Owners of private pools want floor, walls and waterline cleaned without trailing a cable or a hose. We need a cordless tracked robotic pool cleaner that they drop in, lift out and empty themselves. It is sold online and travels by parcel, so it must survive rough handling in its carton. No dealer stands behind it: an owner must be able to clear hair and replace worn parts at home with a screwdriver at most, or the machine comes back.

It lives in chlorinated or salt water and dries in full sun. It must stay down on the floor, hold on to a vertical wall, and drain quickly when lifted, since it comes up full of water.

The shop price is about €500, which leaves €150 for parts and assembly. The maker is an appliance firm with plastics moulding, painting and assembly lines. Its regular suppliers cover machining, sheet metal, castings, extrusions, rubber, textiles, motors, batteries and electronics.

| Target | Value |
|---|---|
| Yearly volume | 60,000 |
| Pool | up to 150 m², 3 m deep |
| Protection | IP68 at 3 m |
| Running time | 2 h per charge |
| Battery energy | at most 100 Wh, for simpler parcel shipping |
| Length × width × height | at most 400 × 430 × 290 mm |
| Dry mass | at most 9 kg |
| Water moved | at least 10 m³/h |
| Debris held | at least 2.5 l; 1.5 kg wet |
| Smallest particle kept | 200 µm |
| Lifting load, machine full of water | 200 N |
| Lifting load, debris holder full of wet sand | 50 N |
| Water outlet | refuses an 8.6 mm child's finger probe |
| Parcel drop in carton | 0.8 m |

## Design

**What the pool asks of the machine**

Three metres of water press on every seal with 0.3 bar. On a wall, the machine must push itself against the tiles and carry its own underwater weight. Two hours from 100 Wh leave 50 W for everything. Out of the water the load turns round: 200 N hang on the carrying handle, most of it water that should already be running out.

**One upward jet, with the filter behind it**

A jet that leaves rearward would help to drive, but would not press the tracks to a wall. I point it straight up from the top, so its reaction always pushes toward the surface being cleaned. One upright axial pump does this near the middle.

The filter could drop out of the underside, but the owner would then have to turn over 8 kg plus trapped water. Instead it lifts out of a bay at the rear, under a hinged hood. The brushes lie at the front, and the 140 × 24 mm mouth sits under the filter, 12 mm above the floor. A slit TPE strip behind the mouth ends 1 mm above the floor.

Battery, board and motors share one sealed box between brush and filter. The pump motor reaches up into a dome in the box's lid, because its 78 mm length must clear the board. The outlet ends at 243 mm, inside the height limit.

**Two motors for two tracks and two brushes**

A separate brush motor would add a gearmotor, a driver, a bearing and two shaft seals. The cost aim rules that out. Each front wheel carries an internal ring of 80 teeth, module 1.5. A 24-tooth pinion drives it, and a second 24-tooth gear takes the brush drive from the same ring.

The gearmotor gives 0.9 N m at 75 rpm. The wheel gets 0.9 × 80/24 × 0.9 = 2.7 N m at 22.5 rpm, or 35 N of track pull at the band's 77 mm radius, and moves at 0.18 m/s. A brush may take an estimated 0.3 N m, which is 1 N m at the wheel. That leaves about 22 N per track, against an estimated underwater weight of 4 N for the whole machine.

At the current limit the pinion sees 2 N m, hence 118 N between the teeth. It sits 34 mm outside the bearing, so the 8 mm shaft bends with 4 N m, or 80 MPa. Annealed 316 stainless steel yields at about 205 MPa and carries that.

The tracks are closed EPDM loops, 38 mm wide, with teeth 5 mm deep. They are moulded slightly short and stretched on, which saves a tensioner. The price is low pretension, an estimated 12 N against 78 N of pull at a stall. Guides on the side plates back up the straight runs. Wheels turn wet on acetal bushings.

**Keeping the water out**

Three separately sealed motors would need three housings and cable entries between them. One PC-ABS box needs one lid gasket, three shaft exits with two lip seals each, and sealing washers where screws and sockets pass its walls. The 3 mm silicone cord lies in a 2.35 mm groove, squeezed by 22%. A factory test at 0.5 bar, with the relief valve held shut, lifts the lid with about 1.2 kN, or 70 N on each of 17 screws.

Twelve cells, six in series and two in parallel, give 21.6 V × 4.6 Ah = 99 Wh. A valve lets gas out at 0.3 bar if a cell fails.

**Moving water, and stopping fingers**

The pump moves an estimated 12 m³/h, or 3.3 l/s. Through the 2,700 mm² duct that is 1.2 m/s, and the jet pushes back with 3.3 × 1.2 = 4 N. This only equals the estimated weight, so suction under the belly must supply the rest of the grip on a wall.

The gaps between the outlet grille's three rings narrow to 6.1 mm. Two thicker rings would leave 8.4 mm, and stop the child's finger probe by only 0.2 mm. Six short spokes between the six long ones hold the outermost ring against a push. With the hood open the grille unclips, one screw frees the impeller, and it lifts out upward for clearing hair. There is no hood switch; two electrodes stop all motors in air. Under water they don't, so the pump can still run with the grille off, and before release it must be made to stop then. A magnet in the grille and a sensor in the charging port's tower could do it. The magnet's size and place, and whether the pump motor's field disturbs the sensor, have to be worked out by trial.

**Emptying it**

The basket frame is glass-filled polypropylene, moulded over five panels of 180 µm polyester mesh. Inside it measures about 98 × 224 × 155 mm, so it holds roughly 3.2 l after the inlet is taken off. Its handle slides up for the fingers and sinks under the shut hood. The floor hinges open on a sprung latch, and debris falls out without being touched.

The hood and its liner weigh about 0.35 kg, and their weight turns the hinge with up to 0.33 N m. Rubber rings squeezed in the two hinges give an estimated 0.5 N m wet, so the hood should stay where it is left; worn rings must be tested.

The carrying grip sits 89 mm ahead of the middle. The machine therefore hangs tail down, and six rear windows with rubber flaps, about 2,900 mm² in all, let the water go.

**Materials and tools at 60,000 a year**

This volume pays for injection moulds on every shaped plastic part, with screw bosses, snaps and ducts formed in the same shot. Draft and near-even walls of about 2.8 mm follow from that. ASA goes where the sun reaches, acetal on one side of each wheel bearing, brush bearing and gear mesh, and flame-rated PC-ABS round the battery. Flaps and mesh are die cut. Closed-cell foam floats lie high under hood and front cover to keep the machine upright as it sinks.

Motors, battery, bearings, seals, sockets and screws are bought. Brushed motors keep motor and driver cheap; their brushes wear out of the owner's reach, so the supplier must show their life before release.

**Wires, assembly and service**

Only the leads of the power button and status light leave the box. Each has its own keyed waterproof plug, with 3 and 4 poles, so they can't be swapped. Loops let the top be held clear while they are unplugged.

The sealed unit is built and pressure-tested on its own. The tub gets its strip, drain flaps and brushes, then the unit, screwed in from below. The top follows, then the side frames, gears, wheels, tracks and wheel covers, and last the basket. For service the wheel covers prise off and the tracks stretch off sideways. A brush skin peels out of its groove with the brush in place.

**Check against the brief**

The model doesn't yet show three changes needed before release: the pump stop for a missing grille, the soft lips in the shell's seams and the soft seals round the basket's posts, nozzle and floor.

- **Volume:** not shown. The moulds must give 240,000 wheels a year, so cavities and cycle times have to be worked out.
- **Size:** met, 361 × 390 × 255 mm over brush fins, wheel covers and charging cap.
- **Mass:** to be weighed, about 8 kg against 9 kg.
- **Battery:** met, 99 Wh.
- **Running time:** to be tested. The pump's estimated 1.9 A takes 41 W, which leaves about 9 W for the rest, with little or no reserve. If the drives take more, the pump must slow, which costs flow.
- **Area:** to be tested. 0.18 m/s × 0.27 m × 7,200 s sweeps 350 m² before turns. A 10 × 15 m pool, 3 m deep, has 300 m² of floor and walls, so the lanes' overlap must be worked out.
- **IP68 at 3 m:** to be tested, above all the shaft seals after wear.
- **Water moved:** to be tested at the pump, missed at the filter. Only about two thirds is expected to pass a clean basket, or 8 m³/h; the rest leaks in through the shell's seams. Before release, soft lips there must bring the flow through the basket to 10 m³/h; their section, and the force that shuts the hood on them, have yet to be worked out. They throttle the pump, as do the outlet's narrow gaps, so flow, running time and wall grip must be tested with both fitted.
- **Debris:** volume met at about 3.2 l; 1.5 kg to be tested on latch and hinge.
- **Particle size:** missed at the joints. The mesh holds back anything over 180 µm, but the handle posts have about 0.35 mm of play in the basket's roof and the inlet 0.5 mm round the nozzle, so some fine sand gets by. The latch also leaves the basket's floor 0.3 mm of play. Soft seals round posts, nozzle and floor must close all three gaps before release; their shapes have yet to be worked out, so that the handle still sinks, the basket still seats and the latch still shuts.
- **Outlet:** to be tested with the grille on, missed with it off, since the pump then still runs under water. The rings may spread when the probe is pushed. At 8.4 mm the gaps would have only 0.2 mm in hand; at 6.1 mm they have 2.5 mm, which a push test must confirm. The grille leaves about 1,600 mm² open, 5% less than with the wider gaps and no short spokes, which costs some flow.
- **Lifting, 200 N:** to be tested, as is how fast it drains. Each grip screw takes 100 N over 10 mm of thread, about 0.9 MPa. The two nose screws between deck and tub carry much of the load in shear and are the likelier weak spot.
- **Basket, 50 N:** to be tested.
- **Parcel drop:** to be tested. At an assumed 50 g, the 0.66 kg pump motor pulls on its lid with 320 N.
- **Home service:** met for basket, impeller, brush skins and tracks, with a screwdriver at most; missed for the battery, the motors and the shaft seals, which lie in the pressure-tested box. So the sealed unit is sold whole, as a spare that a screwdriver can swap; its price is still open. Both sides and the top have to come off for it, so owners must try the swap first.
- **Staying down:** to be tested. Only about 4 N of 78 N are left after lift, so the floats must be sized to the weighed machine.
- **Wall grip:** to be tested up to the waterline. At a friction below 1 the jet's 4 N can't carry 4 N of weight, so the belly's suction must be worked out first. Track jumping at a stall is to be tested too; a tighter loop or lower current limit must stop it.
- **Salt, chlorine and sun:** to be tested, above all the acetal, which chlorine attacks.
- **Cost:** not costed; quotes must show whether it keeps to €150. Two shared drives, brushed motors, no tensioner and one sealed box serve it.

design.py (build123d, millimetres) builds the pieces and their assembly, and ends with product, the parts list, where each made piece names the folder of its shop programs. Its other words: bodies: what moves as one, the first standing still; joins: how the copies of a body hold; joints: a tree, each at 0 in the pose drawn; after: joints that move first; holds_by: the pair that keeps a setting, or hand, or load; stops: copies that meet at the end of a range; couples: gears, screws, belts and cables; rolls: how it runs on the floor; cables: drawn only; order: each copy with the way it comes from, and how far; show: about six seconds of the product at work; comes_out: pulls right out; along: threaded on before the wire is fixed; limbs: a latch, tab or flap that bends as part of its piece; yearly: how many are made in a year; spec: the ratings, loads, sizes and flows of such a product; turn: leaves its place by turning; drives: what moves each axis; tools: tool points with their payload. Part 1 of 3:

FILE: design.py
"""Cordless tracked pool cleaner. x forward (brush end), y to its left, z up; origin on the floor between the axles."""

import functools
import math

from build123d import *


# ---- mouldings and their screws
WALL = 2.8
DRAFT = 0.6                          # least draft, on ribs, bosses and bores
BOSS, PILOT, CLEAR = 7.4, 2.7, 4.0   # for tapping screws ISO 7049 ST3.5
SMALL_BOSS, SMALL_PILOT, SMALL_CLEAR = 6.0, 2.3, 3.4   # for ST2.9
PILOT_DEPTH = 12
ROOT_R = 1.5                         # inside corners between walls
SIDES = (-1, 1)                      # right, left

# ---- running gear; sizes ending in _Y are measured outward from the middle
AXLE_X, AXLE_Z = 97, 83
RIM_R, BAND_R = 75, 79               # the track's band; its ribs reach the floor
TRACK_Y, TRACK_W = 172, 38
RIM_TEETH, TRACK_RIBS = 36, 65
TOOTH_H, TOOTH_ROOT, TOOTH_TIP, TOOTH_PLAY = 5, 7.8, 5.4, 0.7   # the track's drive teeth, and their play to each side in the rim
TRACK_SHORT, FLANGE_T = 1.8, 2        # the track is drawn as moulded, so far short of each rim: stretched on, it pulls 12 N
FRAME_Y, FRAME_R, FRAME_T, FRAME_RIM = 138, 73, 3, 13
STUB_D, STUB_FLATS, STUB_Y = 22, 20, 182.3
BUSH_D, BUSH_Y, RUN_PLAY = 28, 151, 0.3
WHEEL_Y, WHEEL_W, WEB_Z, RIM_INSIDE = 153.4, 32.6, 18.6, 67.5
COVER_Y, COVER_R, COVER_FLAT_R, COVER_H = WHEEL_Y + WHEEL_W, 74.3, 57.5, 9
BARB_Z, TAB_W, TAB_R = 24.5, 14, RIM_INSIDE - 1.7   # the cover's snaps, on the wheel
PLATE_Y, PLATE_GAP, PLATE_FOOT = 190.5, 1.5, 176
PLATE_SCREWS = [(-24, 138), (24, 138), (0, 68)]
FRAME_SCREWS = [(-128, 58), (-70, 30), (-45, 70), (56, 30), (45, 66), (134, 116)]   # into the tub
DECK_LUG = (-45, 147)                # the deck's screw into the side frame, reached from the basket bay

# ---- final drive: a pinion and a brush gear in the front wheel's internal ring
MODULE, RING_TEETH, PINION_TEETH, BACKLASH = 1.5, 80, 24, 0.3
CENTRES = MODULE * (RING_TEETH - PINION_TEETH) / 2
PINION_ANGLE, BRUSH_ANGLE = 148.5, -45
GEAR_Y, GEAR_W = 154.6, 12
MOTOR_X, MOTOR_Z = AXLE_X + CENTRES * math.cos(math.radians(PINION_ANGLE)), AXLE_Z + CENTRES * math.sin(math.radians(PINION_ANGLE))
BRUSH_X, BRUSH_Z = AXLE_X + CENTRES * math.cos(math.radians(BRUSH_ANGLE)), AXLE_Z + CENTRES * math.sin(math.radians(BRUSH_ANGLE))

# ---- brushes
BRUSH_R, CORE_R, FIN_ROWS, FIN_PARTS = 54, 38, 20, 7   # the fins reach 0.7 past the floor, and sweep it
CORE_Y, CORE_END_Y, SKIN_UNDER, SKIN_GAP = 7, 135.5, 1.6, 1.6
GROOVE_ANGLE, GROOVE_R, GROOVE_NECK, GROOVE_W = 180 / FIN_ROWS, 31, 4.6, 7.8   # the drum's dovetail for the skin's two edges
JOURNAL_D, SQUARE, SQUARE_Y = 16, 8.6, 163.2
BRUSH_BUSH_D, SPIGOT_D = 21, 12
SUPPORT_SCREWS = (131, 147)
TUNNEL_R = 56
TUNNEL_Z = BRUSH_Z + TUNNEL_R

# ---- tub
FLOOR_Z, TUB_Z, TUB_Y, TUB_REAR, TUB_FRONT, TUB_NOSE_Z = 12, 82, 129, -147.5, 161.2, 131
FEET_Z = FLOOR_Z + 3 + WALL           # the motor unit stands here
INTAKE_X, INTAKE_L, INTAKE_W, INTAKE_H = -83, 140, 24, 16
LEAD_IN = 30                         # the ramps that guide the basket into its bay
BELLY_X, BELLY_Y, BELLY_H = (-39, 60), 126, 1.2   # the bead round the floor under the motor unit
STRIP_X, STRIP_L, STRIP_PLUGS = -116, 236, (-96, -32, 32, 96)
DRAIN_SCREW_Z, DRAIN_FLAP_Y, DRAIN_PEG_Z, DRAIN_PEGS = 66, 67, 67, (-36, 0, 36)
DRAIN_FOOT = (-150.8, 27.5)
BUMPER_SCREW = (122, 116)            # y, z
WELL, WELL_H = (-116, 130.3), 56                 # the deck's rear screws

# ---- deck: the frame between tub and upper shell
BODY_REAR, BODY_FRONT, BUMPER_Z, LEDGE_Y = -167, 165, 110, 157
EDGE = [(108, 170), (152, 156)]      # the shell's lower edge: high over the tracks, low at both ends
RECESS_X, RECESS_Z = -147, 89
ROOF_Z, RECESS_SLOTS = 153, (22, 132)   # the recess's roof; y and z of its two slots
CATCH_Y, CATCH_Z, CATCH_ROOT, CATCH_W = 36, 147, 122, 6   # the springy catches in the recess
HOOK_DEPTH, HOOK_SLOPE, HOOK_W = 2.4, 40, 8     # how far the hood's hooks reach under the catches, and their tops' slope
TOWERS = [(52, 124, 218), (122, 96, 192)]   # carry the front cover

# ---- upper shell: height, half length, corner radius
SHELL = [(122, 160, 63), (150, 157.5, 62), (172, 153.5, 64), (192, 147, 68), (218, 136, 74), (248, 121, 80)]
SWELL, FLANK_SWELL = 1700, 950       # radius of the ends and of the flanks, in plan
CREASE_Y, CREASE_Z, FLANK_LEAN = 158.4, 186, 26   # the flanks lean in; over each track an upright facet cuts them off, along an arched crease
CROWN_Z, ARCH_R, SHOULDER_R, PANEL_SUNK = 242, 247, 1, 1.5
LIP_TOP = 222                        # the front cover's lips end here; above them the seam leans forward, clear of the hood's swing
PANEL, OVAL = (141, 126, 52, 1200), (120, 110, 72, 260)
TONGUE_Y, TONGUE_FRONT, TONGUE_REAR = 99, 72, -38
POCKET_X, POCKET_Y, POCKET_Z = (52, 117), 57, 192
GRIP_X, GRIP_W, GRIP_Y, GRIP_Z, GRIP_SCREW_Y = 89, 24, 72, 217, 64
GRIP_OPENING = [(-58, -12), (58, -12), (52, 13), (-52, 13)]
BUTTON = (71, -103, 222)
LIGHT_X, LIGHT_Z, LENS_D = 151.6, 173, 14
HINGE_X, HINGE_Z, HOOD_OPEN, HINGE_PIN, HINGE_TAPPED = 26, 228, 86, 5, 12
LUG_Y, LUG_T, RING_GAP, HINGE_GRIP = TONGUE_Y - 3.5, 3.4, 2.4, 18   # the hinge pin's length sets the friction ring's gap, between the hood's lug and the deck's post
POST_Y, POST_END, SEAM = LUG_Y + LUG_T + RING_GAP, LUG_Y + HINGE_GRIP, 0.6
HOOD_FEET = [(-147.5, 46, 8), (-133, 135, 10)]   # hollow bosses by the tab's root and in the corners, on which the shut hood stands: x, y, diameter
FLANK_RIB_X = -105
LINER_DROP, LINER_T, LINER_FRONT, LINER_PLAN = 10.5, 1.8, -3, (134, 128, 54, 1200)
LINER_BEAM_X, LINER_RIBS, LINER_PAD_X = -52, (26, 68), -72
POD_X, POD_Y, POD_Z = (-54, -16), (106, 127), 214   # the liner's box on each side
LINER_SCREWS = [(-118, 60), (-82, 114), (-32, 116.5)]

# ---- sealed motor unit
BOX_FLOOR, BOX_Z, BOX_WALL, LID_T = 27, 130, 3, 3.5
BOX_PLAN = [(-15, 60), (18, 121.2), (83, 121.2)]
GASKET_AT, GASKET_D, FLANGE = 3.7, 3, 13.6
LID_SCREWS = [(-24.6, 0), (-24.6, 28.5), (-24.6, 57), (-6.5, 96), (24, 130.8), (88.6, 126.8), (92.6, 86), (92.6, 48), (92.6, 15)]   # closest in the middle of the long walls
BOX_FEET = [(20, 98), (50, 98)]
LID_DRAINS = (0, 35, 64, 94, 116)    # notches in the lid's rim, one for each bay between its ribs
MOTOR_Y, MOTOR_PCD, MOTOR_HOLE = 120.5, 31, 12.6   # the hole clears the motor's pilot: the bearing alone centres it
SHAFT_D, SHAFT_FLATS, SHAFT_Y = 8, 6, 160
BEARING_D, BEARING_W, SEAT_D = 16, 5, 15.95   # bearing 688 and its reamed seat
SEAL_D, SEAL_W = 18, 5               # lip seal ISO 6194 8 x 18 x 5
SEAT_Y, SEAT_BOSS = MOTOR_Y + 4, SEAL_D + 2 * WALL
SEAL_Y = SEAT_Y + BEARING_W + 0.4    # the shoulder on which the seals stop
BATTERY_X, BATTERY, LEAD_Z = 20, (57, 134, 38), 55
CLAMP_SCREWS, CLAMP_FOOT_Z, CLAMP_Z, PAD_T = [(11, 79), (35, 79)], 42, 70.8, 4
BOARD_X, BOARD_Z, BOARD, BOARD_HOLES, BOARD_T, BOARD_CORNER = 19, 80.5, (50, 140), (20, 52), 1.6, 3
SOCKETS = {"battery": (1, -62), "charger": (-15, 39), "pump": (-7, -37), "right": (16, -29), "left": (16, 29), "button": (-13, -63), "light": (16, -63), "water": (14.5, 43)}
LEAD_SOCKETS, VALVE = [(44, 45), (44, 71)], (60, -63)   # for the button's and the light's plug; the relief valve
SOCKET_FLATS, SOCKET_FLANGE, SOCKET_SHANK, PLUG_H, LEAD_D = 19, 2, 14, 25, 4
ELECTRODES, ELECTRODE_H, TERMINAL_T = [(18, 94), (36, 94)], 10, 0.6
WASHER_T, WASHER_SET = 1.5, 1.2      # rubber washers of sockets and valve: free, and drawn tight

# ---- pump and charging port
PUMP_X, PUMP_Z, PUMP_PCD, DOME_R = 14, 171, 38, 31
DUCT_R, DUCT_Z, DUCT_TOP = 31, 195, 243
DRUM_R, DRUM_Z, DRUM_TOP, DOME_RIBS = 39.6, 151, 186, 20
BRACKET, BRACKET_SIZE = (35, -66), (22, 26)   # the drum's bracket is screwed to a hollow pillar of the lid
GRILLE_Z, GRILLE_GAP, GRILLE_RING = 237, 6.1, 2   # no opening takes a child's finger of 8.6
GRILLE_SNAP_Z, GRILLE_SNAP_W, GRILLE_SNAPS = 229, 6, (90, 210, 330)
DUCT_SCREW_R, DUCT_SCREW_ANGLES = 47, (0, 120, 240)
IMPELLER_Z, BLADES, PUMP_SHAFT_Z = 191, 4, 211
PORT_X, PORT_Y, PORT_Z, TOWER_D, TOWER_TOP = 10, 62, 232, 37.4, 238.2
CAP_GROOVE, CAP_TAPPED, CAP_DRILLED = 1.2, 10.7, 12.4

# ---- filter basket, about the middle of its frame's lower rim
BASKET_L, BASKET_W, BASKET_R, BASKET_TAPER = 106, 232, 10, 1.0
BASKET_H, BASKET_SLOPE, TAB_Z = 158, 24, 189.5   # the top's height in the middle, its slope, and the tip of its tab
BASKET_SEAT_Z, PAN_DEPTH, PAN_FRONT, PAN_T = 35, 6, 9, 2.3   # the floor's pan is deeper ahead of its trough
TROUGH, TROUGH_X, TROUGH_LEAN, TROUGH_R = 19, (-33, 33), 4, 7   # the floor's trough: depth, edges, how far each side leans in, and its blends
BASKET_HELD, BASKET_TILT = (-135, 0, 190), 10
MULLION, MESH_T, MESH_LAP = 51, 0.3, 3
HANDLE_X, HANDLE_Z, HANDLE_T, POST_D = -9, 188, 6, 9.2
HANDLE_LIFT, SLEEVE_Z = 17, (147.5, 160)
DOOR_X, DOOR_Z, DOOR_Y, DOOR_PIN, ARM_T, ARM_L = 60, 6, 103, 4, 4.4, 26
THROAT_Z, FLAP_T, FLAP_PEGS = 30, 1.5, (-50, 0, 50)
LATCH_X, LATCH_Z, LATCH_T, LATCH_SCREW_X = -53.6, 48, 2.6, -43

UP, DOWN, FORE, AFT, LEFT, RIGHT = (0, 0, 1), (0, 0, -1), (1, 0, 0), (-1, 0, 0), (0, 1, 0), (0, -1, 0)
CUT = Mode.SUBTRACT


def slope(angle):
    return math.tan(math.radians(angle))


def polar(r, angle):
    return r * math.cos(math.radians(angle)), r * math.sin(math.radians(angle))


def both(points):
    """The points (x, y, ...) on the right and on the left."""
    return [(p[0], s * p[1], *p[2:]) for p in points for s in SIDES]


def level(z, x=0, y=0, way=1):
    return Plane((x, y, z), x_dir=FORE, z_dir=(0, 0, way))


def across(x, y=0, z=0, way=1):
    """A plane across the robot, facing forward or back, with its second axis up."""
    return Plane((x, y, z), x_dir=(0, way, 0), z_dir=(way, 0, 0))


def flank(s, x, z, y):
    """A plane facing outward on side s, with its second axis up."""
    return Plane((x, s * y, z), x_dir=(-s, 0, 0), z_dir=(0, s, 0))


def pin(at, d, length, way=UP, draft=DRAFT):
    """A boss or a cored hole, d across at its start and narrowing by its draft."""
    plane = Plane(at, z_dir=way)
    return Solid.make_cone(d / 2, d / 2 - length * slope(draft), length, plane) if draft else Solid.make_cylinder(d / 2, length, plane)


def pilot(at, way, d=PILOT, depth=PILOT_DEPTH):
    """The cored hole for a tapping screw, d across half way down, with its lead-in."""
    return pin(at, d + depth * slope(DRAFT), depth, way).fuse(pin(at, d + 1.2, 0.6, way, 45))


def prism(plane, corners, depth, r=0, draft=0):
    """A polygon with corners of radius r, raised from the plane and narrowing by its draft."""
    area = sum(a[0] * b[1] - a[1] * b[0] for a, b in zip(corners, corners[1:] + corners[:1]))
    face = Face(Wire.make_polygon([plane.from_local_coords(c) for c in corners[::1 if area > 0 else -1]]))
    face = face.fillet_2d(r, face.vertices()) if r else face
    return Solid.extrude_taper(face, plane.z_dir * depth, draft) if draft else Solid.extrude(face, plane.z_dir * depth)


def pad(plane, w, h, depth, r=0, draft=DRAFT):
    """A rib, pad or pocket, w by h about the plane's origin."""
    return prism(plane, [(-w / 2, -h / 2), (w / 2, -h / 2), (w / 2, h / 2), (-w / 2, h / 2)], depth, r, draft)


def through(profile, half, y=0):
    """A side profile of (x, z) corners, run across the robot to both sides of y."""
    return prism(Plane.XZ.offset(-half - y), profile, 2 * half)


def turned(profile):
    """A profile of (r, z) corners, turned about z."""
    return Solid.revolve(Face(Wire.make_polygon([(r, 0, z) for r, z in profile])), 360, Axis.Z)


def floored(pocket, end=0, r=ROOT_R):
    """A pocket with the corners round its floor rounded: its lowest face (0), or its highest (-1)."""
    return pocket.fillet(r, pocket.edges().group_by(Axis.Z)[end])


def edges_at(part, z):
    return part.edges().filter_by(lambda edge: all(abs((edge @ k).Z - z) < 0.01 for k in (0, 0.5, 1)))


def inside_corners(part):
    return part.edges().filter_by(lambda edge: edge.is_interior)


def round_about(shape, count, start=0):
    return [shape.rotate(Axis.Z, start + k * 360 / count) for k in range(count)]


# ======================================================================== running gear
def gear_outline(teeth, z, root, tip, thick):
    """Involute teeth of 20 degrees; thick is measured on the pitch circle."""
    pitch = MODULE * teeth / 2
    base = pitch * math.cos(math.radians(20))
    involute = lambda r: math.degrees(math.tan(a := math.acos(min(base / r, 1))) - a)
    half = lambda r: math.degrees(thick / 2 / pitch) + involute(pitch) - involute(r)
    edges = []
    for k in range(teeth):
        at = lambda r, way, step=0: (*polar(r, (k + step) * 360 / teeth + way * half(r)), z)
        edges += [Edge.make_three_point_arc(at(root, -1), at(pitch, -1), at(tip, -1)), Edge.make_line(at(tip, -1), at(tip, 1)),
                  Edge.make_three_point_arc(at(tip, 1), at(pitch, 1), at(root, 1)), Edge.make_line(at(root, 1), at(root, -1, 1))]
    return Wire(edges)


def toothed(teeth, z0, z1, internal=False):
    """A spur gear, or the room inside an internal one, narrowing from z0 to z1 by its draft."""
    pitch, lean = MODULE * teeth / 2, abs(z1 - z0) * slope(DRAFT)
    root, tip = (pitch - 0.9 * MODULE + lean, pitch + 1.25 * MODULE + lean) if internal else (pitch - 1.2 * MODULE, pitch + MODULE)
    thick = math.pi * MODULE / 2 + (BACKLASH / 2 + 2 * lean if internal else -BACKLASH / 2)
    return Solid.make_loft([gear_outline(teeth, z0, root, tip, thick), gear_outline(teeth, z1, root - lean, tip - lean, thick - 2.2 * lean)], ruled=True)


def stadium(r, half=AXLE_X):
    """The outline of radius r round both axles, about the point between them."""
    with BuildSketch() as outline:
        SlotCenterToCenter(2 * half, 2 * r)
    return outline.face()


def stub(z0, z1, play=0):
    """The axle stub with its two flats, which key the bushing."""
    with BuildSketch(Plane.XY.offset(z0)) as section:
        Circle(STUB_D / 2 + play)
        Rectangle(STUB_FLATS + 2 * play, 2 * STUB_D, mode=Mode.INTERSECT)
    return Solid.extrude_taper(section.sketch.face(), (0, 0, z1 - z0), DRAFT)


def make_track():
    """One loop of 80 Shore A, to ISO 3302-1 M2: cross ribs outside, teeth inside that drive in the wheel rims, at one pitch all round."""
    half, middle = AXLE_X - TRACK_SHORT, (RIM_R + BAND_R) / 2
    bend, spots = math.pi * middle / 2, []
    for k in range(-(TRACK_RIBS // 2), TRACK_RIBS // 2 + 1):
        run = abs(k) * 4 * (bend + half) / TRACK_RIBS                                                 # from the front of the loop
        straight = min(max(run - bend, 0), 2 * half)
        spots.append(Pos(half - straight, 0) * Rot(0, 0, math.copysign(90 * (run - straight) / bend, k)))
    ring = lambda r, w, z0, z1: Wire.make_polygon([(r, -w / 2, z0), (r, w / 2, z0), (r, w / 2, z1), (r, -w / 2, z1)])
    edge = TRACK_W / 2
    rib = Solid.make_loft([ring(BAND_R - 0.3, 5.6, 0.3 - edge, edge - 0.3), ring(AXLE_Z, 2.2, 1 - edge, edge - 3)], ruled=True)
    tooth = Solid.make_loft([ring(RIM_R + 0.3, TOOTH_ROOT, FLANGE_T + 1 - edge, edge - 5.8), ring(RIM_R - TOOTH_H, TOOTH_TIP, FLANGE_T + 1.3 - edge, edge - 6.1)], ruled=True)
    with BuildPart() as track:
        extrude(stadium(BAND_R, half), edge, both=True)
        extrude(stadium(RIM_R, half), edge, both=True, mode=CUT)
        add([spot * lug for spot in spots for lug in (rib, tooth)])
    return track.part


def rim_outline(z, lean):
    step, corners = 360 / RIM_TEETH, []
    mouth, floor, bottom = TOOTH_ROOT / 2 + TOOTH_PLAY, TOOTH_TIP / 2 + TOOTH_PLAY, RIM_R - TOOTH_H - 0.3
    for k in range(RIM_TEETH):
        for r, half in ((RIM_R, -mouth), (bottom, -floor), (bottom, floor), (RIM_R, mouth)):
            corners.append((*polar(r - lean, k * step + math.degrees((half + math.copysign(lean, half)) / r)), z))
    edges = [Edge.make_line(a, b) for k, (a, b) in enumerate(zip(corners, corners[1:])) if k % 4 < 3]
    edges += [Edge.make_three_point_arc(corners[4 * k + 3], (*polar(RIM_R - lean, (k + 0.5) * step), z), corners[(4 * k + 4) % len(corners)]) for k in range(RIM_TEETH)]
    return Wire(edges)


def make_wheel():
    """All four are alike: toothed rim, internal ring gear and hub on one web."""
    web, hub = WEB_Z + WALL, STUB_Y - WHEEL_Y - 0.2
    with BuildPart() as wheel:
        add(Solid.make_loft([rim_outline(0, 0), rim_outline(WHEEL_W, WHEEL_W * slope(DRAFT))], ruled=True))
        add(pin((0, 0, 0), 2 * RIM_R - 0.6, FLANGE_T))                                                # the track's teeth run between this flange and the cover
        add([pin((0, 0, WEB_Z), 2 * RIM_INSIDE, WEB_Z, DOWN, -DRAFT), pin((0, 0, web), 2 * RIM_INSIDE - 0.5, WHEEL_W - web, UP, -DRAFT)], mode=CUT)
        add(pin((0, 0, WEB_Z), 129.4, WEB_Z - 0.6, DOWN).cut(toothed(RING_TEETH, 0.6, WEB_Z, internal=True)))
        add([pin((0, 0, WEB_Z), BUSH_D + 7, WEB_Z, DOWN), pin((0, 0, web), BUSH_D + 6, hub - web)])
        fillet((edges_at(wheel.part, WEB_Z) + edges_at(wheel.part, web)).filter_by(lambda e: e.is_closed), 1.2)
        add(round_about(pad(level(web, 42), 51.8, 1.8, 6), 6, 30))                                    # spokes
        add(pin((0, 0, 0), BUSH_D + RUN_PLAY, hub), mode=CUT)
        add(pin((0, 0, 0), BUSH_D + RUN_PLAY + 1.2, 0.8, UP, 45), mode=CUT)
        add(round_about(pin((43, 0, WEB_Z), 22, WALL, UP, 0), 6), mode=CUT)                           # water runs out here
        add(round_about(pad(level(WEB_Z - 1.4, TAB_R + 0.2), 2.2, 8, WALL + 2.8, draft=0), 2), mode=CUT)          # slots under the barbs
        barb = [(1.8, -0.5), (0.15, 0.45), (0.15, 0.95), (1.8, 4)]                                    # the cover is prised off their ramps
        add(round_about(through([(TAB_R + r, BARB_Z + z) for r, z in barb], 3), 2))
    return wheel.part


def make_wheel_cover():
    catch = BARB_Z - WHEEL_W
    with BuildPart() as cover:
        with BuildSketch(Plane.XZ):
            Polygon((0, COVER_H), (0, COVER_H - 2.3), (COVER_FLAT_R - 0.3, COVER_H - 2.3), (COVER_R - 2.4, 2.2), (COVER_R - 2.3, 0), (COVER_R, 0), (COVER_R - 0.1, 3.9), (COVER_FLAT_R, COVER_H), align=None)
        revolve()
        add(round_about(pad(level(5, TAB_R, way=-1), 2, TAB_W, 7.4 - catch), 2))                      # snap tabs
        add(round_about(pad(across(TAB_R + 3, 0, catch + 1.75, -1), 7, 4, 6, draft=0), 2), mode=CUT)
        add([lug for start in (60, 120) for lug in round_about(pad(level(5, TAB_R + 0.2, way=-1), 1.8, 10, 9), 2, start)])   # centring lugs
    return cover.part


def make_bushing():
    """The wheel runs wet on it."""
    length = STUB_Y - BUSH_Y + 0.2
    with BuildPart() as bushing:
        add([pin((0, 0, 0), BUSH_D + 8, 2.2), pin((0, 0, 2.2), BUSH_D, length - 2.2)])
        add(stub(0, length, 0.1), mode=CUT)
        add(pad(level(length, way=-1), 2 * BUSH_D, 5.3, 2.2), mode=CUT)                               # notches for the disc's lugs
    return bushing.part


def make_retaining_disc():
    """Keeps the wheel on, keyed to the bushing by two lugs."""
    with BuildPart() as disc:
        add(pin((0, 0, 0), BUSH_D + 7, WALL))
        add(round_about(pad(level(0, 11.7, way=-1), 3, 5, 2), 2))
        add(pin((0, 0, 0), CLEAR, WALL, UP, 0), mode=CUT)
    return disc.part


def cored_gear(hub_d):
    """24 teeth on a rim and web, open toward the wheel."""
    return toothed(PINION_TEETH, 0, GEAR_W).cut(floored(pin((0, 0, WALL), 27, GEAR_W, UP, -DRAFT).cut(pin((0, 0, WALL), hub_d, GEAR_W))))


def between_flats(tip, length, play=0):
    """The room between a motor shaft's two flats. They are cut to the hubs' draft, so that they bear all along."""
    return pad(level(tip, way=-1), SHAFT_FLATS + 2 * play, 2 * SHAFT_D, length, draft=-DRAFT)


def hub_bore(z0, z1):
    """The shaft's seat in a hub; its round is straight for the last 7 mm, and opens by its draft to a lead-in at z0."""
    d = SHAFT_D + 0.08
    bore = pin((0, 0, z1), d, 7, DOWN, 0).fuse(pin((0, 0, z1 - 7), d, z1 - z0 - 7, DOWN, -DRAFT))
    return (bore & between_flats(z1, z1 - z0, 0.04)).solid().fuse(pin((0, 0, z0), SHAFT_D + 1.4, 0.5, UP, 45))


def make_pinion():
    """Both flats bear for 17 mm: 13 MPa at the motor's rated torque, 28 at its current limit."""
    reach, seat = GEAR_Y - FRAME_Y - 5, SHAFT_Y - GEAR_Y
    with BuildPart() as pinion:
        add([cored_gear(13.4), pin((0, 0, 0), 13.6, reach, DOWN)])
        fillet(edges_at(pinion.part, 0).filter_by(lambda e: e.is_closed), ROOT_R)
        add(pin((0, 0, seat + WALL), 20, GEAR_W, UP, 0), mode=CUT)
        add([hub_bore(-reach, seat), pin((0, 0, seat), 3.3, WALL, UP, 0)], mode=CUT)
    return pinion.part


def make_brush_gear():
    """The brush core's square end takes its torque, so the screw takes none."""
    seat = SQUARE_Y - GEAR_Y
    with BuildPart() as gear:
        add(cored_gear(15.4))
        add(pin((0, 0, seat + 2), 20, GEAR_W, UP, 0), mode=CUT)
        add([pad(level(0), SQUARE + 0.15, SQUARE + 0.15, seat, 1), pin((0, 0, seat), CLEAR, 2, UP, 0)], mode=CUT)
    return gear.part


def bush_key(play=0):
    """The rib that keeps the brush bush from turning in the side frame."""
    return pad(level(FRAME_RIM, BRUSH_BUSH_D / 2, way=-1), 2.4 + 2 * play, 2 + 2 * play, 6 + 2 * play)


def make_side_frame_right():
    """Side wall of the body, with both axle stubs; x and y are the robot's x and z, z points outward."""
    top, foot = STUB_Y - FRAME_Y, PLATE_FOOT - FRAME_Y
    with BuildPart() as frame:
        extrude(Pos(0, AXLE_Z) * stadium(FRAME_R), FRAME_RIM, taper=1)
        extrude(Pos(0, AXLE_Z, FRAME_RIM) * -stadium(FRAME_R - WALL), FRAME_RIM - FRAME_T, taper=1, mode=CUT)
        add([pin((BRUSH_X, BRUSH_Z, FRAME_T), BRUSH_BUSH_D + 6, FRAME_RIM - FRAME_T), *[pin((x, z, FRAME_T), 14.4, foot - FRAME_T, UP, 1) for x, z in PLATE_SCREWS]])
        add([pin((x, AXLE_Z, BUSH_Y - FRAME_Y), STUB_D + 0.6, FRAME_RIM, DOWN, -DRAFT) for x in (-AXLE_X, AXLE_X)])
        fillet(edges_at(frame.part, FRAME_T), ROOT_R)
        for x in (-AXLE_X, AXLE_X):                                                                   # stubs on ribbed feet
            add(Pos(x, AXLE_Z) * stub(BUSH_Y - FRAME_Y, top))
            add([Pos(x, AXLE_Z) * rib for rib in round_about(pad(level(FRAME_T, 19.5), 19, 2, FRAME_RIM - FRAME_T), 4, 10)])
            add(pin((x, AXLE_Z, 0), 16, top - WALL, UP, 1).cut(pin((x, AXLE_Z, top - WALL), BOSS - 0.4, PILOT_DEPTH - 1, DOWN)), mode=CUT)
            add(pilot((x, AXLE_Z, top), DOWN), mode=CUT)
        add([pad(level(FRAME_T, 0, z), 110, 2, 7) for z in (48, 122)] + [pad(level(FRAME_T, x, AXLE_Z), 2, 142, 6) for x in (-12, 12)])
        add([pin((BRUSH_X, BRUSH_Z, FRAME_RIM), BRUSH_BUSH_D, FRAME_RIM, DOWN), Pos(BRUSH_X, BRUSH_Z) * bush_key(0.1).rotate(Axis.Z, BRUSH_ANGLE)], mode=CUT)
        add([pin((MOTOR_X, MOTOR_Z, 0), SEAT_BOSS, FRAME_T, UP, 0), pin((MOTOR_X, MOTOR_Z, 0), SEAT_BOSS + 1.6, 0.8, UP, 45)], mode=CUT)   # the motor box's boss in here sets the gears' centres
        add(pin((*DECK_LUG, FRAME_T), BOSS, FRAME_RIM - FRAME_T))
        add(pilot((*DECK_LUG, 0), UP, depth=11), mode=CUT)
        for x, z in PLATE_SCREWS:                                                                     # hollow posts for the side plate
            add([pin((x, z, 0), 9.6, foot - WALL, UP, 1), pin((x, z, foot - WALL), CLEAR, WALL, UP, 0)], mode=CUT)
        add([pin((x, z, 0), CLEAR, FRAME_T, UP, 0) for x, z in FRAME_SCREWS], mode=CUT)
    return frame.part


def make_side_frame_left():
    with BuildPart() as frame:
        add(make_side_frame_right())
        mirror(about=Plane.YZ, mode=Mode.REPLACE)
    return frame.part


def make_side_plate():
    """Waisted between the wheels, with a bell-shaped grille low down; its face lies at z = 0."""
    bell = [(-52, 12.5), (-33, 33), (-17, 48.5), (0, 53.5), (17, 48.5), (33, 33), (52, 12.5)]
    with BuildPart() as plate:
        with BuildSketch(Plane.XY.offset(-3)):
            with Locations((0, AXLE_Z)):
                Rectangle(2 * 74, 2 * (RIM_R - 0.7))
            with Locations((-AXLE_X, AXLE_Z), (AXLE_X, AXLE_Z)):
                Circle(RIM_R + PLATE_GAP, mode=CUT)
        extrude(amount=3)
        with BuildSketch():
            with BuildLine():
                Spline(bell)
                Line(bell[0], bell[-1])
            make_face()
        extrude(amount=1, dir=DOWN, mode=CUT)
        add([pad(level(-3, x, (14.5 + top) / 2), 1.8, top - 14.5, 3, draft=0) for x, top in ((-33, 30), (-22, 42), (-11, 49.5), (0, 51.5), (11, 49.5), (22, 42), (33, 30))], mode=CUT)
        add([pad(level(-3, 0, AXLE_Z + s * (RIM_R - TOOTH_H - 2), -1), 104, 1.8, 14) for s in SIDES])   # guides behind the track's teeth
        add(pad(level(-3, 0, 111, -1), 1.8, 80, 6))
        add([pin((x, z, -3), BOSS, PLATE_Y - PLATE_FOOT - 3, DOWN) for x, z in PLATE_SCREWS])
        add([pilot((x, z, PLATE_FOOT - PLATE_Y), UP, depth=11.8) for x, z in PLATE_SCREWS], mode=CUT)
    return plate.part


# ======================================================================== brushes: z points outward from the robot's middle
def core_drum(under=0):
    """The skin is moulded under the drum's size, and stretched round it."""
    return pin((0, 0, CORE_Y), 2 * CORE_R - under, CORE_END_Y - CORE_Y)


def dovetail(grow=0, length=CORE_END_Y - CORE_Y):
    """The groove along the drum, between two rows of fins; it widens outward by its draft."""
    half = [(GROOVE_R, GROOVE_W / 2 + grow), (GROOVE_R + 1.4, GROOVE_W / 2 + grow), (GROOVE_R + 2.2, GROOVE_NECK / 2 + grow), (CORE_R + 0.6, GROOVE_NECK / 2 + grow)]
    return prism(level(CORE_Y), half + [(r, -w) for r, w in reversed(half)], length, draft=-DRAFT).rotate(Axis.Z, GROOVE_ANGLE)


def groove_back(play=0):
    """The ridge inside the drum in which the groove lies; it keys the plug."""
    back, half = GROOVE_R - 2 - play, GROOVE_W / 2 + 2 + play
    return prism(level(CORE_Y), [(back, -half), (CORE_R, -half), (CORE_R, half), (back, half)], CORE_END_Y - CORE_Y, draft=-DRAFT).rotate(Axis.Z, GROOVE_ANGLE)


def plug_bead(play=0):
    """The ramped ring that holds the plug in the drum until the brush is fitted."""
    r, z = CORE_R - WALL + 0.3 + play, CORE_Y + 6
    return turned([(r - 1, z - 2), (r, z - 0.3), (r, z + 0.3), (r - 1, z + 3)])


def make_brush_core():
    """Drum, journal and driving square in one; it floods through its ends."""
    end = GEAR_Y - 0.2
    with BuildPart() as core:
        add([core_drum(), pin((0, 0, CORE_END_Y), JOURNAL_D + 8, 2), pin((0, 0, CORE_END_Y), JOURNAL_D, end - CORE_END_Y)])
        fillet(edges_at(core.part, CORE_END_Y).sort_by(SortBy.RADIUS)[0], ROOT_R)
        add(pad(level(end), SQUARE, SQUARE, SQUARE_Y - end, 1.2))
        room = pin((0, 0, CORE_Y), 2 * (CORE_R - WALL), CORE_END_Y - CORE_Y - WALL).cut(groove_back())
        add([floored(room, -1), floored(pin((0, 0, CORE_END_Y - WALL), JOURNAL_D - 4.6, end - CORE_END_Y - 0.5), -1), pin((0, 0, CORE_Y), 2 * (CORE_R - WALL + 1.2), 1.4, UP, 45)], mode=CUT)
        add([plug_bead(0.05), *round_about(pin((23, 0, CORE_END_Y - WALL), 12, WALL, UP, 0), 4, GROOVE_ANGLE + 45)], mode=CUT)
        add((groove_back() & core_drum(WALL)).solid())
        add(dovetail(), mode=CUT)
        add(pilot((0, 0, SQUARE_Y), DOWN, depth=13), mode=CUT)
    return core.part


def fin_slits(reach=BRUSH_R + 1):
    part = (CORE_END_Y - CORE_Y + 0.7) / FIN_PARTS
    return [turned([(CORE_R + 6, z), (reach, z), (reach, z + 1.2), (CORE_R + 6, z + 1.2)]) for z in (CORE_Y + k * part - 1.2 for k in range(1, FIN_PARTS))]


def gate_relief():
    """A hollow under the skin's edge, over the scar of the drum's gate."""
    return pad(level(CORE_Y, 0.5 - CORE_R), 3, 8, 5, draft=2)


def make_brush_skin():
    """A mat with rows of slit fins. Its two beaded edges are pressed into the drum's groove, so a worn one is peeled off with the brush in place."""
    length = CORE_END_Y - CORE_Y - 0.5
    fin = [(CORE_R - 0.5, -1.2), (BRUSH_R, -0.6), (BRUSH_R, 0.6), (CORE_R - 0.5, 1.2)]
    with BuildPart() as skin:
        add(pin((0, 0, CORE_Y), 2 * CORE_R + 4.6, length))
        add(round_about(prism(level(CORE_Y), fin, length), FIN_ROWS))
        add([*fin_slits(), core_drum(SKIN_UNDER), gate_relief()], mode=CUT)
        add(dovetail(0.4, length))
        add(pad(level(CORE_Y, CORE_R), 20, SKIN_GAP, length, draft=0).rotate(Axis.Z, GROOVE_ANGLE), mode=CUT)
    return skin.part


def make_brush_plug():
    """Closes the drum's inner end and runs on the centre support, whose collar keeps it in."""
    start = CORE_Y - WALL
    with BuildPart() as plug:
        add([pin((0, 0, start), 2 * CORE_R + 4, WALL), pin((0, 0, CORE_Y), 2 * (CORE_R - WALL), 10), plug_bead()])
        add(pin((0, 0, CORE_Y), 2 * (CORE_R - WALL) - 4.4, 10, UP, -DRAFT), mode=CUT)
        add(pin((0, 0, CORE_Y), SPIGOT_D + 5.4, 11))
        fillet(edges_at(plug.part, CORE_Y).filter_by(lambda e: e.radius < CORE_R), 1.2)
        add([pin((0, 0, start), SPIGOT_D + RUN_PLAY, 11 + WALL), *round_about(pin((21, 0, start), 12, WALL, UP, 0), 4)], mode=CUT)
        add(groove_back(0.3), mode=CUT)
    return plug.part


def make_brush_bush():
    """Pressed into the side frame from outside and keyed there; the brush gear keeps it in."""
    with BuildPart() as bush:
        with BuildSketch(Plane.XZ):
            bore, lean = (JOURNAL_D + RUN_PLAY) / 2, (FRAME_RIM + 2) * slope(DRAFT)
            Polygon((bore, 0), (BRUSH_BUSH_D / 2 - 0.5, 0), (BRUSH_BUSH_D / 2 + 0.04 - (FRAME_RIM - 0.8) * slope(DRAFT), 0.8), (BRUSH_BUSH_D / 2 + 0.04, FRAME_RIM), (13, FRAME_RIM), (13, FRAME_RIM + 2), (bore - lean, FRAME_RIM + 2), align=None)
        revolve()
        add(bush_key())
    return bush.part


def make_brush_support():
    """Hangs from the tunnel between the brush halves; origin on their axis, y up."""
    x0, x1 = (x - BRUSH_X for x in SUPPORT_SCREWS)
    outline = [(-9, -9), (9, -9), (x1 + 5, TUNNEL_R - 14), (x1 + 5, TUNNEL_R), (x0 - 5, TUNNEL_R), (-9, 12)]
    with BuildPart() as support:
        add(prism(level(-1.5), outline, 3))
        for way in (UP, DOWN):
            add([pin((0, 0, 0), 17, CORE_Y - WALL - 0.3, way), pin((0, 0, 0), SPIGOT_D + 0.08, 16, way)])
        add([pin((x, TUNNEL_R, 0), 7, 13, (0, -1, 0), 0) for x in (x0, x1)])
        add([pin((0, 0, 0), 7.4, 16, way, -DRAFT) for way in (UP, DOWN)], mode=CUT)
        add([pilot((x, TUNNEL_R, 0), (0, -1, 0)) for x in (x0, x1)], mode=CUT)
    return support.part


# ======================================================================== upper shell
def plan(z, a, b, r, swell=SWELL, flank_swell=None):
    """A squarish outline, 2a by 2b: ends of radius swell and flanks of the same or their own, joined by corners of radius r."""
    flank_swell = flank_swell or swell
    front, side = Vector(a - swell, 0), Vector(0, b - flank_swell)
    span = side - front
    along = ((swell - r) ** 2 - (flank_swell - r) ** 2 + span.length ** 2) / (2 * span.length)
    corner = front + (span * along + Vector(-span.Y, span.X) * math.sqrt((swell - r) ** 2 - along ** 2)) / span.length
    p, q = (centre + (corner - centre).normalized() * radius for centre, radius in ((front, swell), (side, flank_swell)))
    m = corner + ((p + q) / 2 - corner).normalized() * r
    at = lambda v, sx, sy: (sx * v.X, sy * v.Y, z)
    arcs = [(at(p, 1, -1), (a, 0, z), at(p, 1, 1)), (at(p, 1, 1), at(m, 1, 1), at(q, 1, 1)), (at(q, 1, 1), (0, b, z), at(q, -1, 1)), (at(q, -1, 1), at(m, -1, 1), at(p, -1, 1))]
    arcs += [tuple((-x, -y, z) for x, y, z in arc) for arc in arcs]
    return Wire([Edge.make_three_point_arc(*arc) for arc in arcs])


def arch(drop):
    """All that lies more than drop under the shell's arched top."""
    return Solid.make_cylinder(ARCH_R - drop, 400, Plane((0, -200, CROWN_Z - ARCH_R), x_dir=DOWN, z_dir=(0, 1, 0)))


def arch_z(x, drop=0):
    return CROWN_Z - ARCH_R + math.sqrt((ARCH_R - drop) ** 2 - x * x)


def facets(inset=0, lean=1):
    """All that lies between the two upright facets, inset at the crease's height."""
    return pad(level(CREASE_Z - 80), 400, 2 * (CREASE_Y - inset + 80 * slope(lean)), 160, draft=lean)


@functools.cache
def dome(wall=0, drop=0):
    """The shell's body, or the room that lies wall inside its sides and drop under its top."""
    half_width = lambda z: CREASE_Y - (z - CREASE_Z) * slope(FLANK_LEAN) - wall / polar(1, FLANK_LEAN)[0]
    rows = [(z - (4 if wall and k == 0 else 0), a - wall * (1 + k / 55), r - wall) for k, (z, a, r) in enumerate(SHELL)]
    body = (Solid.make_loft([plan(z, a, half_width(z), r, SWELL, FLANK_SWELL) for z, a, r in rows]) & arch(drop)).solid()
    body = body.fillet(2 if wall else SHOULDER_R, [e for e in body.edges() if e.bounding_box().min.Z > 180])
    return (body & facets(wall)).solid()


def under_edge(lift=0):
    """All that lies under the shell's lower edge."""
    (x0, z0), (x1, z1) = [(x, z + lift) for x, z in EDGE]
    with BuildSketch(Plane.XZ.offset(-220)) as side:
        with BuildLine():
            for s in SIDES:
                bend = TangentArc((s * x0, z0), (s * (x0 + x1) / 2, (z0 + z1) / 2), tangent=(s, 0))
                TangentArc(bend @ 1, (s * x1, z1), tangent=bend % 1)
            Polyline((x1, z1), (220, z1), (220, 0), (-220, 0), (-220, z1), (-x1, z1))
            Line((-x0, z0), (x0, z0))
        make_face()
    return Solid.extrude(side.sketch.face(), (0, -440, 0))


def hood_tab(shrink=0):
    """The tab at the hood's rear edge, seen from behind."""
    top = EDGE[1][1]
    return prism(across(-230), [(-56 + shrink, top + 4), (-33 + shrink, 127 + shrink), (33 - shrink, 127 + shrink), (56 - shrink, top + 4)], 88, 3)


def tongue(grow=0):
    """The hood's oval middle, which reaches forward between the front cover's arms."""
    x0, x1, y = TONGUE_REAR - grow, TONGUE_FRONT + grow, TONGUE_Y + grow
    return prism(level(200), [(x0, -y), (x1, -y), (x1, y), (x0, y)], 60, 38 + grow)


def upright(a, b, r, swell, way):
    """An outline carried through the top, narrowing upward (1) or downward (-1)."""
    face = Face(plan(220 - 40 * way, a + 1.4, b + 1.4, r + 1.4, swell))
    return Solid.extrude_taper(face if face.normal_at().Z * way > 0 else -face, (0, 0, 80 * way), 2)


@functools.cache
def shell():
    """Front cover and hood as one skin: a ridge all round, a sunk panel inside it, and a raised oval."""
    sunk = upright(*PANEL, -1).cut(upright(*OVAL, 1)).cut(arch(PANEL_SUNK))
    room = dome(WALL, WALL + PANEL_SUNK).fuse((upright(*(size - 3 for size in OVAL), 1) & arch(WALL)).solid())
    return dome().cut(sunk).cut(room).cut(under_edge().cut(hood_tab())).solid()


def pocket(grow=0):
    """The hollow under the grip, and the seats of the grip's feet."""
    x0, x1 = POCKET_X
    deep = pad(level(250, (x0 + x1) / 2, way=-1), x1 - x0 + 2 * grow, 2 * (POCKET_Y + grow), 250 - POCKET_Z + grow, 12 + grow, 2)
    deep = deep.fillet(5 + grow, deep.edges().group_by(Axis.Z)[0])
    return deep.fuse(pad(level(250, GRIP_X, way=-1), GRIP_W + 2 + 2 * grow, 2 * (GRIP_Y + 1 + grow), 250 - GRIP_Z + grow, 6 + grow, 1))


def button_well(grow=0):
    return pin(BUTTON, 26 + 2 * grow, 25, UP, -3).fuse(pin(BUTTON, 26 + 2 * grow, grow, DOWN, 3)) if grow else pin(BUTTON, 26, 25, UP, -3)


def make_front_cover():
    seam = through([(0.6, 100), (0.6, LIP_TOP), (3.3, 246), (200, 246), (200, 100)], 200)
    with BuildPart() as cover:
        add((shell() & seam).solid().cut(tongue(SEAM)))
        shelf = pad(level(215, (HINGE_X + POCKET_X[0]) / 2), POCKET_X[0] - HINGE_X, 2 * (DUCT_R + SEAM), 40, draft=0)   # fills the slot by which the hood swings past the duct
        add((shelf & arch(0)).solid().cut(arch(WALL), pin((PUMP_X, 0, 215), 2 * DUCT_R + 1.8, 40, UP, 0)))
        add([(hollow & arch(PANEL_SUNK + 0.3)).solid() for hollow in (pocket(WALL), button_well(WALL))])
        add([pocket(), button_well()], mode=CUT)
        add([pin((GRIP_X, s * GRIP_SCREW_Y, GRIP_Z), CLEAR, WALL, DOWN, 0) for s in SIDES] + [pin(BUTTON, 16.2, WALL, DOWN, 0)], mode=CUT)
        add(pin((POCKET_X[1] - 10, 0, POCKET_Z), 3, WALL, DOWN, 0), mode=CUT)                        # drains the hollow
        for x, y, z in both(TOWERS):                                                                  # screw bosses
            add((pin((x, y, z), BOSS - 0.4, 40, UP, -DRAFT) & arch(3)).solid())
            add(pilot((x, y, z), UP, depth=arch_z(x, 4.6) - z - 1), mode=CUT)
        add([(pad(level(246, 2.4, s * 150, -1), 3, 26, 75) & dome(WALL / 2, WALL)).solid() for s in SIDES])   # webs behind the seam
        lap = (pad(level(EDGE[0][1] + 1, -3.8), 12.4, 400, LIP_TOP - EDGE[0][1] - 1) & dome(WALL / 2, WALL)).solid().cut(dome(WALL + 2.3, WALL + 2))   # lips that lap under the hood's edge
        add(lap.cut(pad(level(150, -20), 41.2, 420, 100, draft=0).cut(dome(WALL + 0.5, WALL))).solids())
        add((pad(level(LIGHT_Z - 10, LIGHT_X + 2), 10, 22, 30, draft=-DRAFT) & dome(WALL / 2, WALL)).solid())   # seat of the status light
        add([pin((LIGHT_X, 0, LIGHT_Z), LENS_D + 4.4, 8, FORE, -2), pin((LIGHT_X, 0, LIGHT_Z), LENS_D, 6, AFT, 0)], mode=CUT)
    return cover.part


def hood_openings(grow=0):
    """The pump outlet, the notch round the grip's hollow, and the hole round the charging port's tower."""
    outlet, x = DUCT_R + 2 * SEAM + grow, POCKET_X[0] - WALL - 1.5
    return [pin((PUMP_X - 0.8, 0, 215), 2 * outlet, 40, UP, 0),
            pad(level(215, PUMP_X + 39.2), 80, 2 * outlet, 40, draft=0),                              # the hood parts from the front cover beside the duct
            pad(level(215, x + 25), 50, 2 * (POCKET_Y + WALL + 0.1), 40, 14.5, 0),
            pin((PORT_X, PORT_Y, 215), 37 + 2 * grow, 40, UP, 0)]


def liner_seat(x):
    return POD_Z + LINER_T if POD_X[0] < x < POD_X[1] else arch_z(x, LINER_DROP) - 1.2


def liner_outline(inset=0):
    *sizes, swell = LINER_PLAN
    whole = Solid.extrude(Face(plan(170, *(size - inset for size in sizes), swell)), (0, 0, 80))
    return (whole & pad(level(160, LINER_FRONT - inset - 100), 200, 400, 100, draft=0)).solid()


def liner_pod(s, inset=0):
    """The box that hangs from the liner on side s, beside the basket's corner."""
    (x0, x1), (y0, y1) = POD_X, POD_Y
    return pad(level(POD_Z + inset, (x0 + x1) / 2, s * (y0 + y1) / 2), x1 - x0 - 2 * inset, y1 - y0 - 2 * inset, 24, 3.4 - inset, -1)


def make_hood():
    """Drawn shut."""
    behind = through([(-0.4, 100), (-0.4, 250), (-200, 250), (-200, 100)], 200).fuse(tongue())
    groove = (tongue(0.5).cut(tongue(-0.5)) & pad(level(200, -30), 58, 220, 60, draft=0)).solid().cut(arch(0.6))
    tip, heel = (RECESS_X - 0.3, CATCH_Z - 0.2 - HOOK_DEPTH * slope(HOOK_SLOPE)), RECESS_X - 1.3 - HOOK_DEPTH
    hook = [(-162, CATCH_Z + 1), (heel, CATCH_Z - 0.2 + slope(HOOK_SLOPE)), tip, (tip[0], tip[1] - 1), (tip[0] - 2, CATCH_Z - 6), (-162, CATCH_Z - 6.3)]
    inside = dome(WALL / 2, WALL)
    with BuildPart() as hood:
        add((shell() & behind).solid())
        add([groove, *hood_openings()], mode=CUT)
        add([pin((-4, s * 86, 230), 3, 20, UP, 0) for s in SIDES], mode=CUT)                          # trapped air leaves here
        for s in SIDES:                                                                               # hinge lugs
            with BuildSketch(Plane.XZ.offset(-s * (LUG_Y + LUG_T / 2))):
                with Locations((HINGE_X, HINGE_Z)):
                    Circle(6.5)
                Polygon((HINGE_X - 5.4, HINGE_Z - 3.6), (HINGE_X, HINGE_Z - 6.5), (HINGE_X + 13, HINGE_Z - 6.5), (HINGE_X + 13.4, HINGE_Z + 9.5), (HINGE_X - 17, HINGE_Z + 12.4), align=None)
            extrude(amount=LUG_T / 2, both=True)
            add(pin((HINGE_X, s * (TONGUE_Y - 0.1), HINGE_Z), 8, 1.5, (0, s, 0)))                     # spigot of the friction ring
            add(pin((HINGE_X, s * (TONGUE_Y + 2), HINGE_Z), HINGE_PIN + 0.2, 6, (0, -s, 0), 0), mode=CUT)
            lug = through(hook, HOOK_W, s * CATCH_Y) & pad(level(CATCH_Z + 1, RECESS_X - 7, s * CATCH_Y, -1), 20, HOOK_W, 8)
            add((lug & inside).solid())                                                               # latching lugs by the tab's root; a pull on the tab frees them
            add(pad(level(CATCH_Z - 6.5, RECESS_X - 5.6, s * CATCH_Y), 4.4, HOOK_W - 3.4, 4, 0.5), mode=CUT)
            add((pad(level(EDGE[0][1], FLANK_RIB_X, s * 156), 1.8, 14, 30, draft=-DRAFT) & inside).solid())   # a rib stands on the deck's ledge
        for x, y, d in both(HOOD_FEET):
            foot = pin((x, y, EDGE[1][1]), d, 50, UP, -DRAFT).cut(under_edge(0.1))
            add((foot & inside).solid())
            add((pin((x, y, EDGE[1][1]), d - 3.4, 50) & dome(WALL + 0.4, WALL + 2)).solid(), mode=CUT)
        for x, y in both(LINER_SCREWS):
            add((pin((x, y, liner_seat(x)), SMALL_BOSS, 30, UP, -DRAFT) & arch(2.2)).solid())
            add(pilot((x, y, liner_seat(x)), UP, SMALL_PILOT, max(arch_z(x, 6) - liner_seat(x), 8.2)), mode=CUT)
    return hood.part

def make_hood_liner():
    """Stiffens the hood from below: a ribbed panel behind a cross beam, a collar round outlet and port, and a box on each side."""
    outline = liner_outline()
    to_depth = lambda rib, depth: (rib & outline).solid().cut(arch(LINER_DROP + LINER_T + depth)).intersect(arch(LINER_DROP + 1)).solids()
    hanging = lambda x, y, angle, length: Pos(x, y) * pad(level(arch_z(x, LINER_DROP) + 12, way=-1), length, 1.6, 45).rotate(Axis.Z, angle)
    with BuildPart() as liner:
        add((outline & arch(LINER_DROP)).solid().cut(arch(LINER_DROP + LINER_T)))
        add([(liner_pod(s) & arch(LINER_DROP + 1)).solid() for s in SIDES])
        add(to_depth(hanging(LINER_BEAM_X, 0, 90, 2 * POD_Y[0] + 2), 5))
        collar = pad(level(245, 20, way=-1), 94, 190, 30, 44).cut(pad(level(245, 20, way=-1), 90.8, 186.8, 30, 42.4, -DRAFT))
        add(to_depth(collar, 6))
        for s in SIDES:
            add(to_depth(hanging(-36, s * 66, s * 50, 50), 4))                                        # braces from the beam to the collar
            add(to_depth(hanging(-39, s * LINER_RIBS[0], 0, 27), 3))
            add([piece for y, x0, depth in zip(LINER_RIBS, (-80, -108), (2, 3)) for piece in to_depth(hanging((x0 + LINER_BEAM_X) / 2, s * y, 0, LINER_BEAM_X - x0), depth)])
        add(to_depth(hanging(-108, 0, 90, 190), 3))
        add(to_depth(pad(level(arch_z(LINER_PAD_X, LINER_DROP) + 3, LINER_PAD_X, way=-1), 8, 16, 12, 3, 2), 1.2))
        add([floored(liner_pod(s, LINER_T), 0, 0.9) for s in SIDES], mode=CUT)
        for x, y in both(LINER_SCREWS):
            z = liner_seat(x)
            if x < POD_X[0]:
                add((pin((x, y, z - LINER_T), 10.4, 12, UP, -2) & arch(LINER_DROP + 0.2)).solid())
                add([pin((x, y, z), SMALL_BOSS + 0.8, 12, UP, -2), pin((x, y, z - LINER_T), 7, 6, DOWN, -2)], mode=CUT)
            add(pin((x, y, z), SMALL_CLEAR, LINER_T, DOWN, 0), mode=CUT)
        add(hood_openings(3), mode=CUT)
    return liner.part


def make_hood_float():
    """Closed-cell foam, shut in between hood and liner and notched round their screws."""
    with BuildPart() as block:
        add((liner_outline(1) & arch(WALL + PANEL_SUNK + 0.1)).solid().cut(arch(LINER_DROP)))
        add([*hood_openings(5), *[pin((x, y, 170), SMALL_BOSS + 1.2, 80, UP, 0) for x, y in both(LINER_SCREWS)]], mode=CUT)
    return block.part


def make_float_left():
    """Closed-cell foam on the deck, round a tower and shut in by the front cover; its trough lets the switch slide past.
    The floats lie high, so that the robot rights itself as it sinks."""
    foot = EDGE[1][1] - 1
    steps = [pad(level(foot, (x + 160) / 2, (y0 + y1) / 2), 160 - x, y1 - y0, top - foot, 3, 1.5) for x, y0, y1, top in ((82, 60, 130, 191), (94, 14, 62, 188), (81, 59.6, 91, 209), (61, 114, 136.5, 217))]
    x, y, z = TOWERS[1]
    with BuildPart() as block:
        add((steps[0].fuse(*steps[1:]) & dome(WALL + 0.3, WALL + PANEL_SUNK + 0.3)).solid())
        add([under_edge(-0.3), pin((x, y, z), 12.6, z - foot, DOWN, -7)], mode=CUT)
    return block.part


def make_float_right():
    with BuildPart() as block:
        add(make_float_left())
        mirror(about=Plane.XZ, mode=Mode.REPLACE)
    return block.part


def grip_body(inset=0):
    with BuildSketch(Plane.YZ.offset(-20)) as front:
        with BuildLine():
            top = ThreePointArc((-GRIP_Y - 1, 21.5 - inset), (0, 26 - inset), (GRIP_Y + 1, 21.5 - inset))
            Polyline(top @ 0, (-GRIP_Y - 1, -1), (GRIP_Y + 1, -1), top @ 1)
        make_face()
    body = (pad(level(0), GRIP_W - 2 * inset, 2 * (GRIP_Y - inset), 30, 9.6 - inset, 4) & Solid.extrude(front.sketch.face(), (40, 0, 0))).solid()
    return body.fillet(5.6 - inset, [e for e in body.edges() if e.bounding_box().min.Z > 10])


def make_grip():
    """The carrying handle: a bridge over the front cover's hollow, cored out from below; origin between its feet."""
    with BuildPart() as grip:
        add(grip_body().cut(grip_body(WALL)))
        add([pin((0, s * GRIP_SCREW_Y, 0), BOSS - 0.4, 20.8, UP, -DRAFT) for s in SIDES] + [pad(level(23.6, 0, y, -1), 13, 1.8, 4) for y in (-36, -12, 12, 36)])
        add(prism(across(-20), GRIP_OPENING, 40, 10), mode=CUT)
        add([pilot((0, s * GRIP_SCREW_Y, 0), UP, depth=19.4) for s in SIDES], mode=CUT)
    return grip.part


def make_light_lens():
    """A domed cup, potted round the status light; z points out of the cover."""
    with BuildPart() as lens:
        with BuildSketch(Plane.XZ):
            with BuildLine():
                Polyline((0, 2), (1.5, 2), (4.9, 1), (5.1, -13), (LENS_D / 2 - 0.2, -13), (LENS_D / 2 - 0.03, 0), (9, 0), (9, 1.8))
                ThreePointArc((9, 1.8), (5.2, 3.5), (1.5, 4.2))
                Polyline((1.5, 4.2), (0, 4.2), (0, 2))
            make_face()
        revolve()
    return lens.part


# ======================================================================== deck
def deck_body(inset=0):
    """A band that follows the shell, on a lower body that runs straight between the side frames."""
    low = BUMPER_Z if not inset else BUMPER_Z - 3
    band = Solid.make_loft([plan(low, 159.5 - inset, 152.4 - inset, 34 - inset), plan(174, 155 - inset, 151 - inset, 34 - inset)], ruled=True)
    rear, front, half = BODY_REAR + inset, BODY_FRONT - inset, FRAME_Y - 0.2 + bool(inset)
    with BuildSketch(Plane.XZ.offset(-half)) as side:
        with BuildLine():
            back = ThreePointArc((rear, TUB_Z - inset), (rear + 1.3, 101), (rear + 4.5, 120))
            shoulder = TangentArc(back @ 1, (rear + 12.5, 143 - inset), tangent=back % 1)
            Polyline(shoulder @ 1, (-140, 146 - inset), (140, 146 - inset), (front - 11, 143 - inset), (front - 0.6, 132 - inset / 2), (front, low), (-120, low), (-120, TUB_Z - inset), back @ 0)
        make_face()
    body = band.fuse(Solid.extrude(side.sketch.face(), (0, -2 * half, 0)))
    return (body & under_edge(-0.3 - inset)).solid()


def recess(grow=0):
    """The finger recess in the rear wall, under the hood's tab."""
    outline = [(-25 - 0.7 * grow, RECESS_Z - grow), (25 + 0.7 * grow, RECESS_Z - grow), (66 + 1.1 * grow, 170), (-66 - 1.1 * grow, 170)]
    back = through([(RECESS_X - 0.8 + grow, 70), (RECESS_X + 0.3 + grow, 175), (-190, 175), (-190, 70)], 90)
    return (prism(across(-170), outline, 40, 6 + grow, 1) & back).solid()


def deck_opening():
    """Over the basket bay and the pump."""
    rear = RECESS_X + WALL
    bay = prism(level(135), [(rear, -139), (60, -139), (60, 139), (rear, 139)], 45, 32) & pad(level(135, -96), 200, 300, 45, draft=0)
    return bay.solid().fuse(pad(level(135, 32), 120, 176, 45, 16, 0))


def bay_funnel():
    """The room under the opening's rear end, down to the screw wells; it narrows by 3 degrees."""
    top, rear = EDGE[0][1] - 0.3, RECESS_X + WALL
    return prism(level(top, way=-1), [(rear, -139), (-70, -139), (-70, 139), (rear, 139)], top - TUB_Z - WELL_H, 32, 3)


def rim_lead_in():
    """The opening's rear rim is flush with the wall under it, and chamfered for the basket."""
    x, z = RECESS_X + WALL + 0.2, ROOF_Z + 0.2
    return through([(x, z), (x - 6 * slope(LEAD_IN), z + 6), (x, z + 6)], 70)


def recess_slots(s):
    """A slot in the recess; two slits that free the springy catch beside it, and a notch in the roof for the hood's lug."""
    (y, z), top = RECESS_SLOTS, ROOF_Z + 5
    slits = [pad(across(RECESS_X - 3, s * CATCH_Y + side * (CATCH_W + 1.2) / 2, (CATCH_ROOT + top) / 2), 1.2, top - CATCH_ROOT, 6.4, draft=0) for side in SIDES]
    return [pad(across(RECESS_X - 3, s * y, z), 8, 7, 6.4, draft=0), *slits, pad(across(RECESS_X + 0.2, s * CATCH_Y, top - 3, -1), HOOK_W + 2, 6, 12, draft=0)]


def hood_stop(z):
    """Where the heel of the open hood's lug lies at height z."""
    c, s = polar(1, HOOD_OPEN)
    return HINGE_X - 6.5 * s + c * (HINGE_Z - 6.5 * c - z) / s
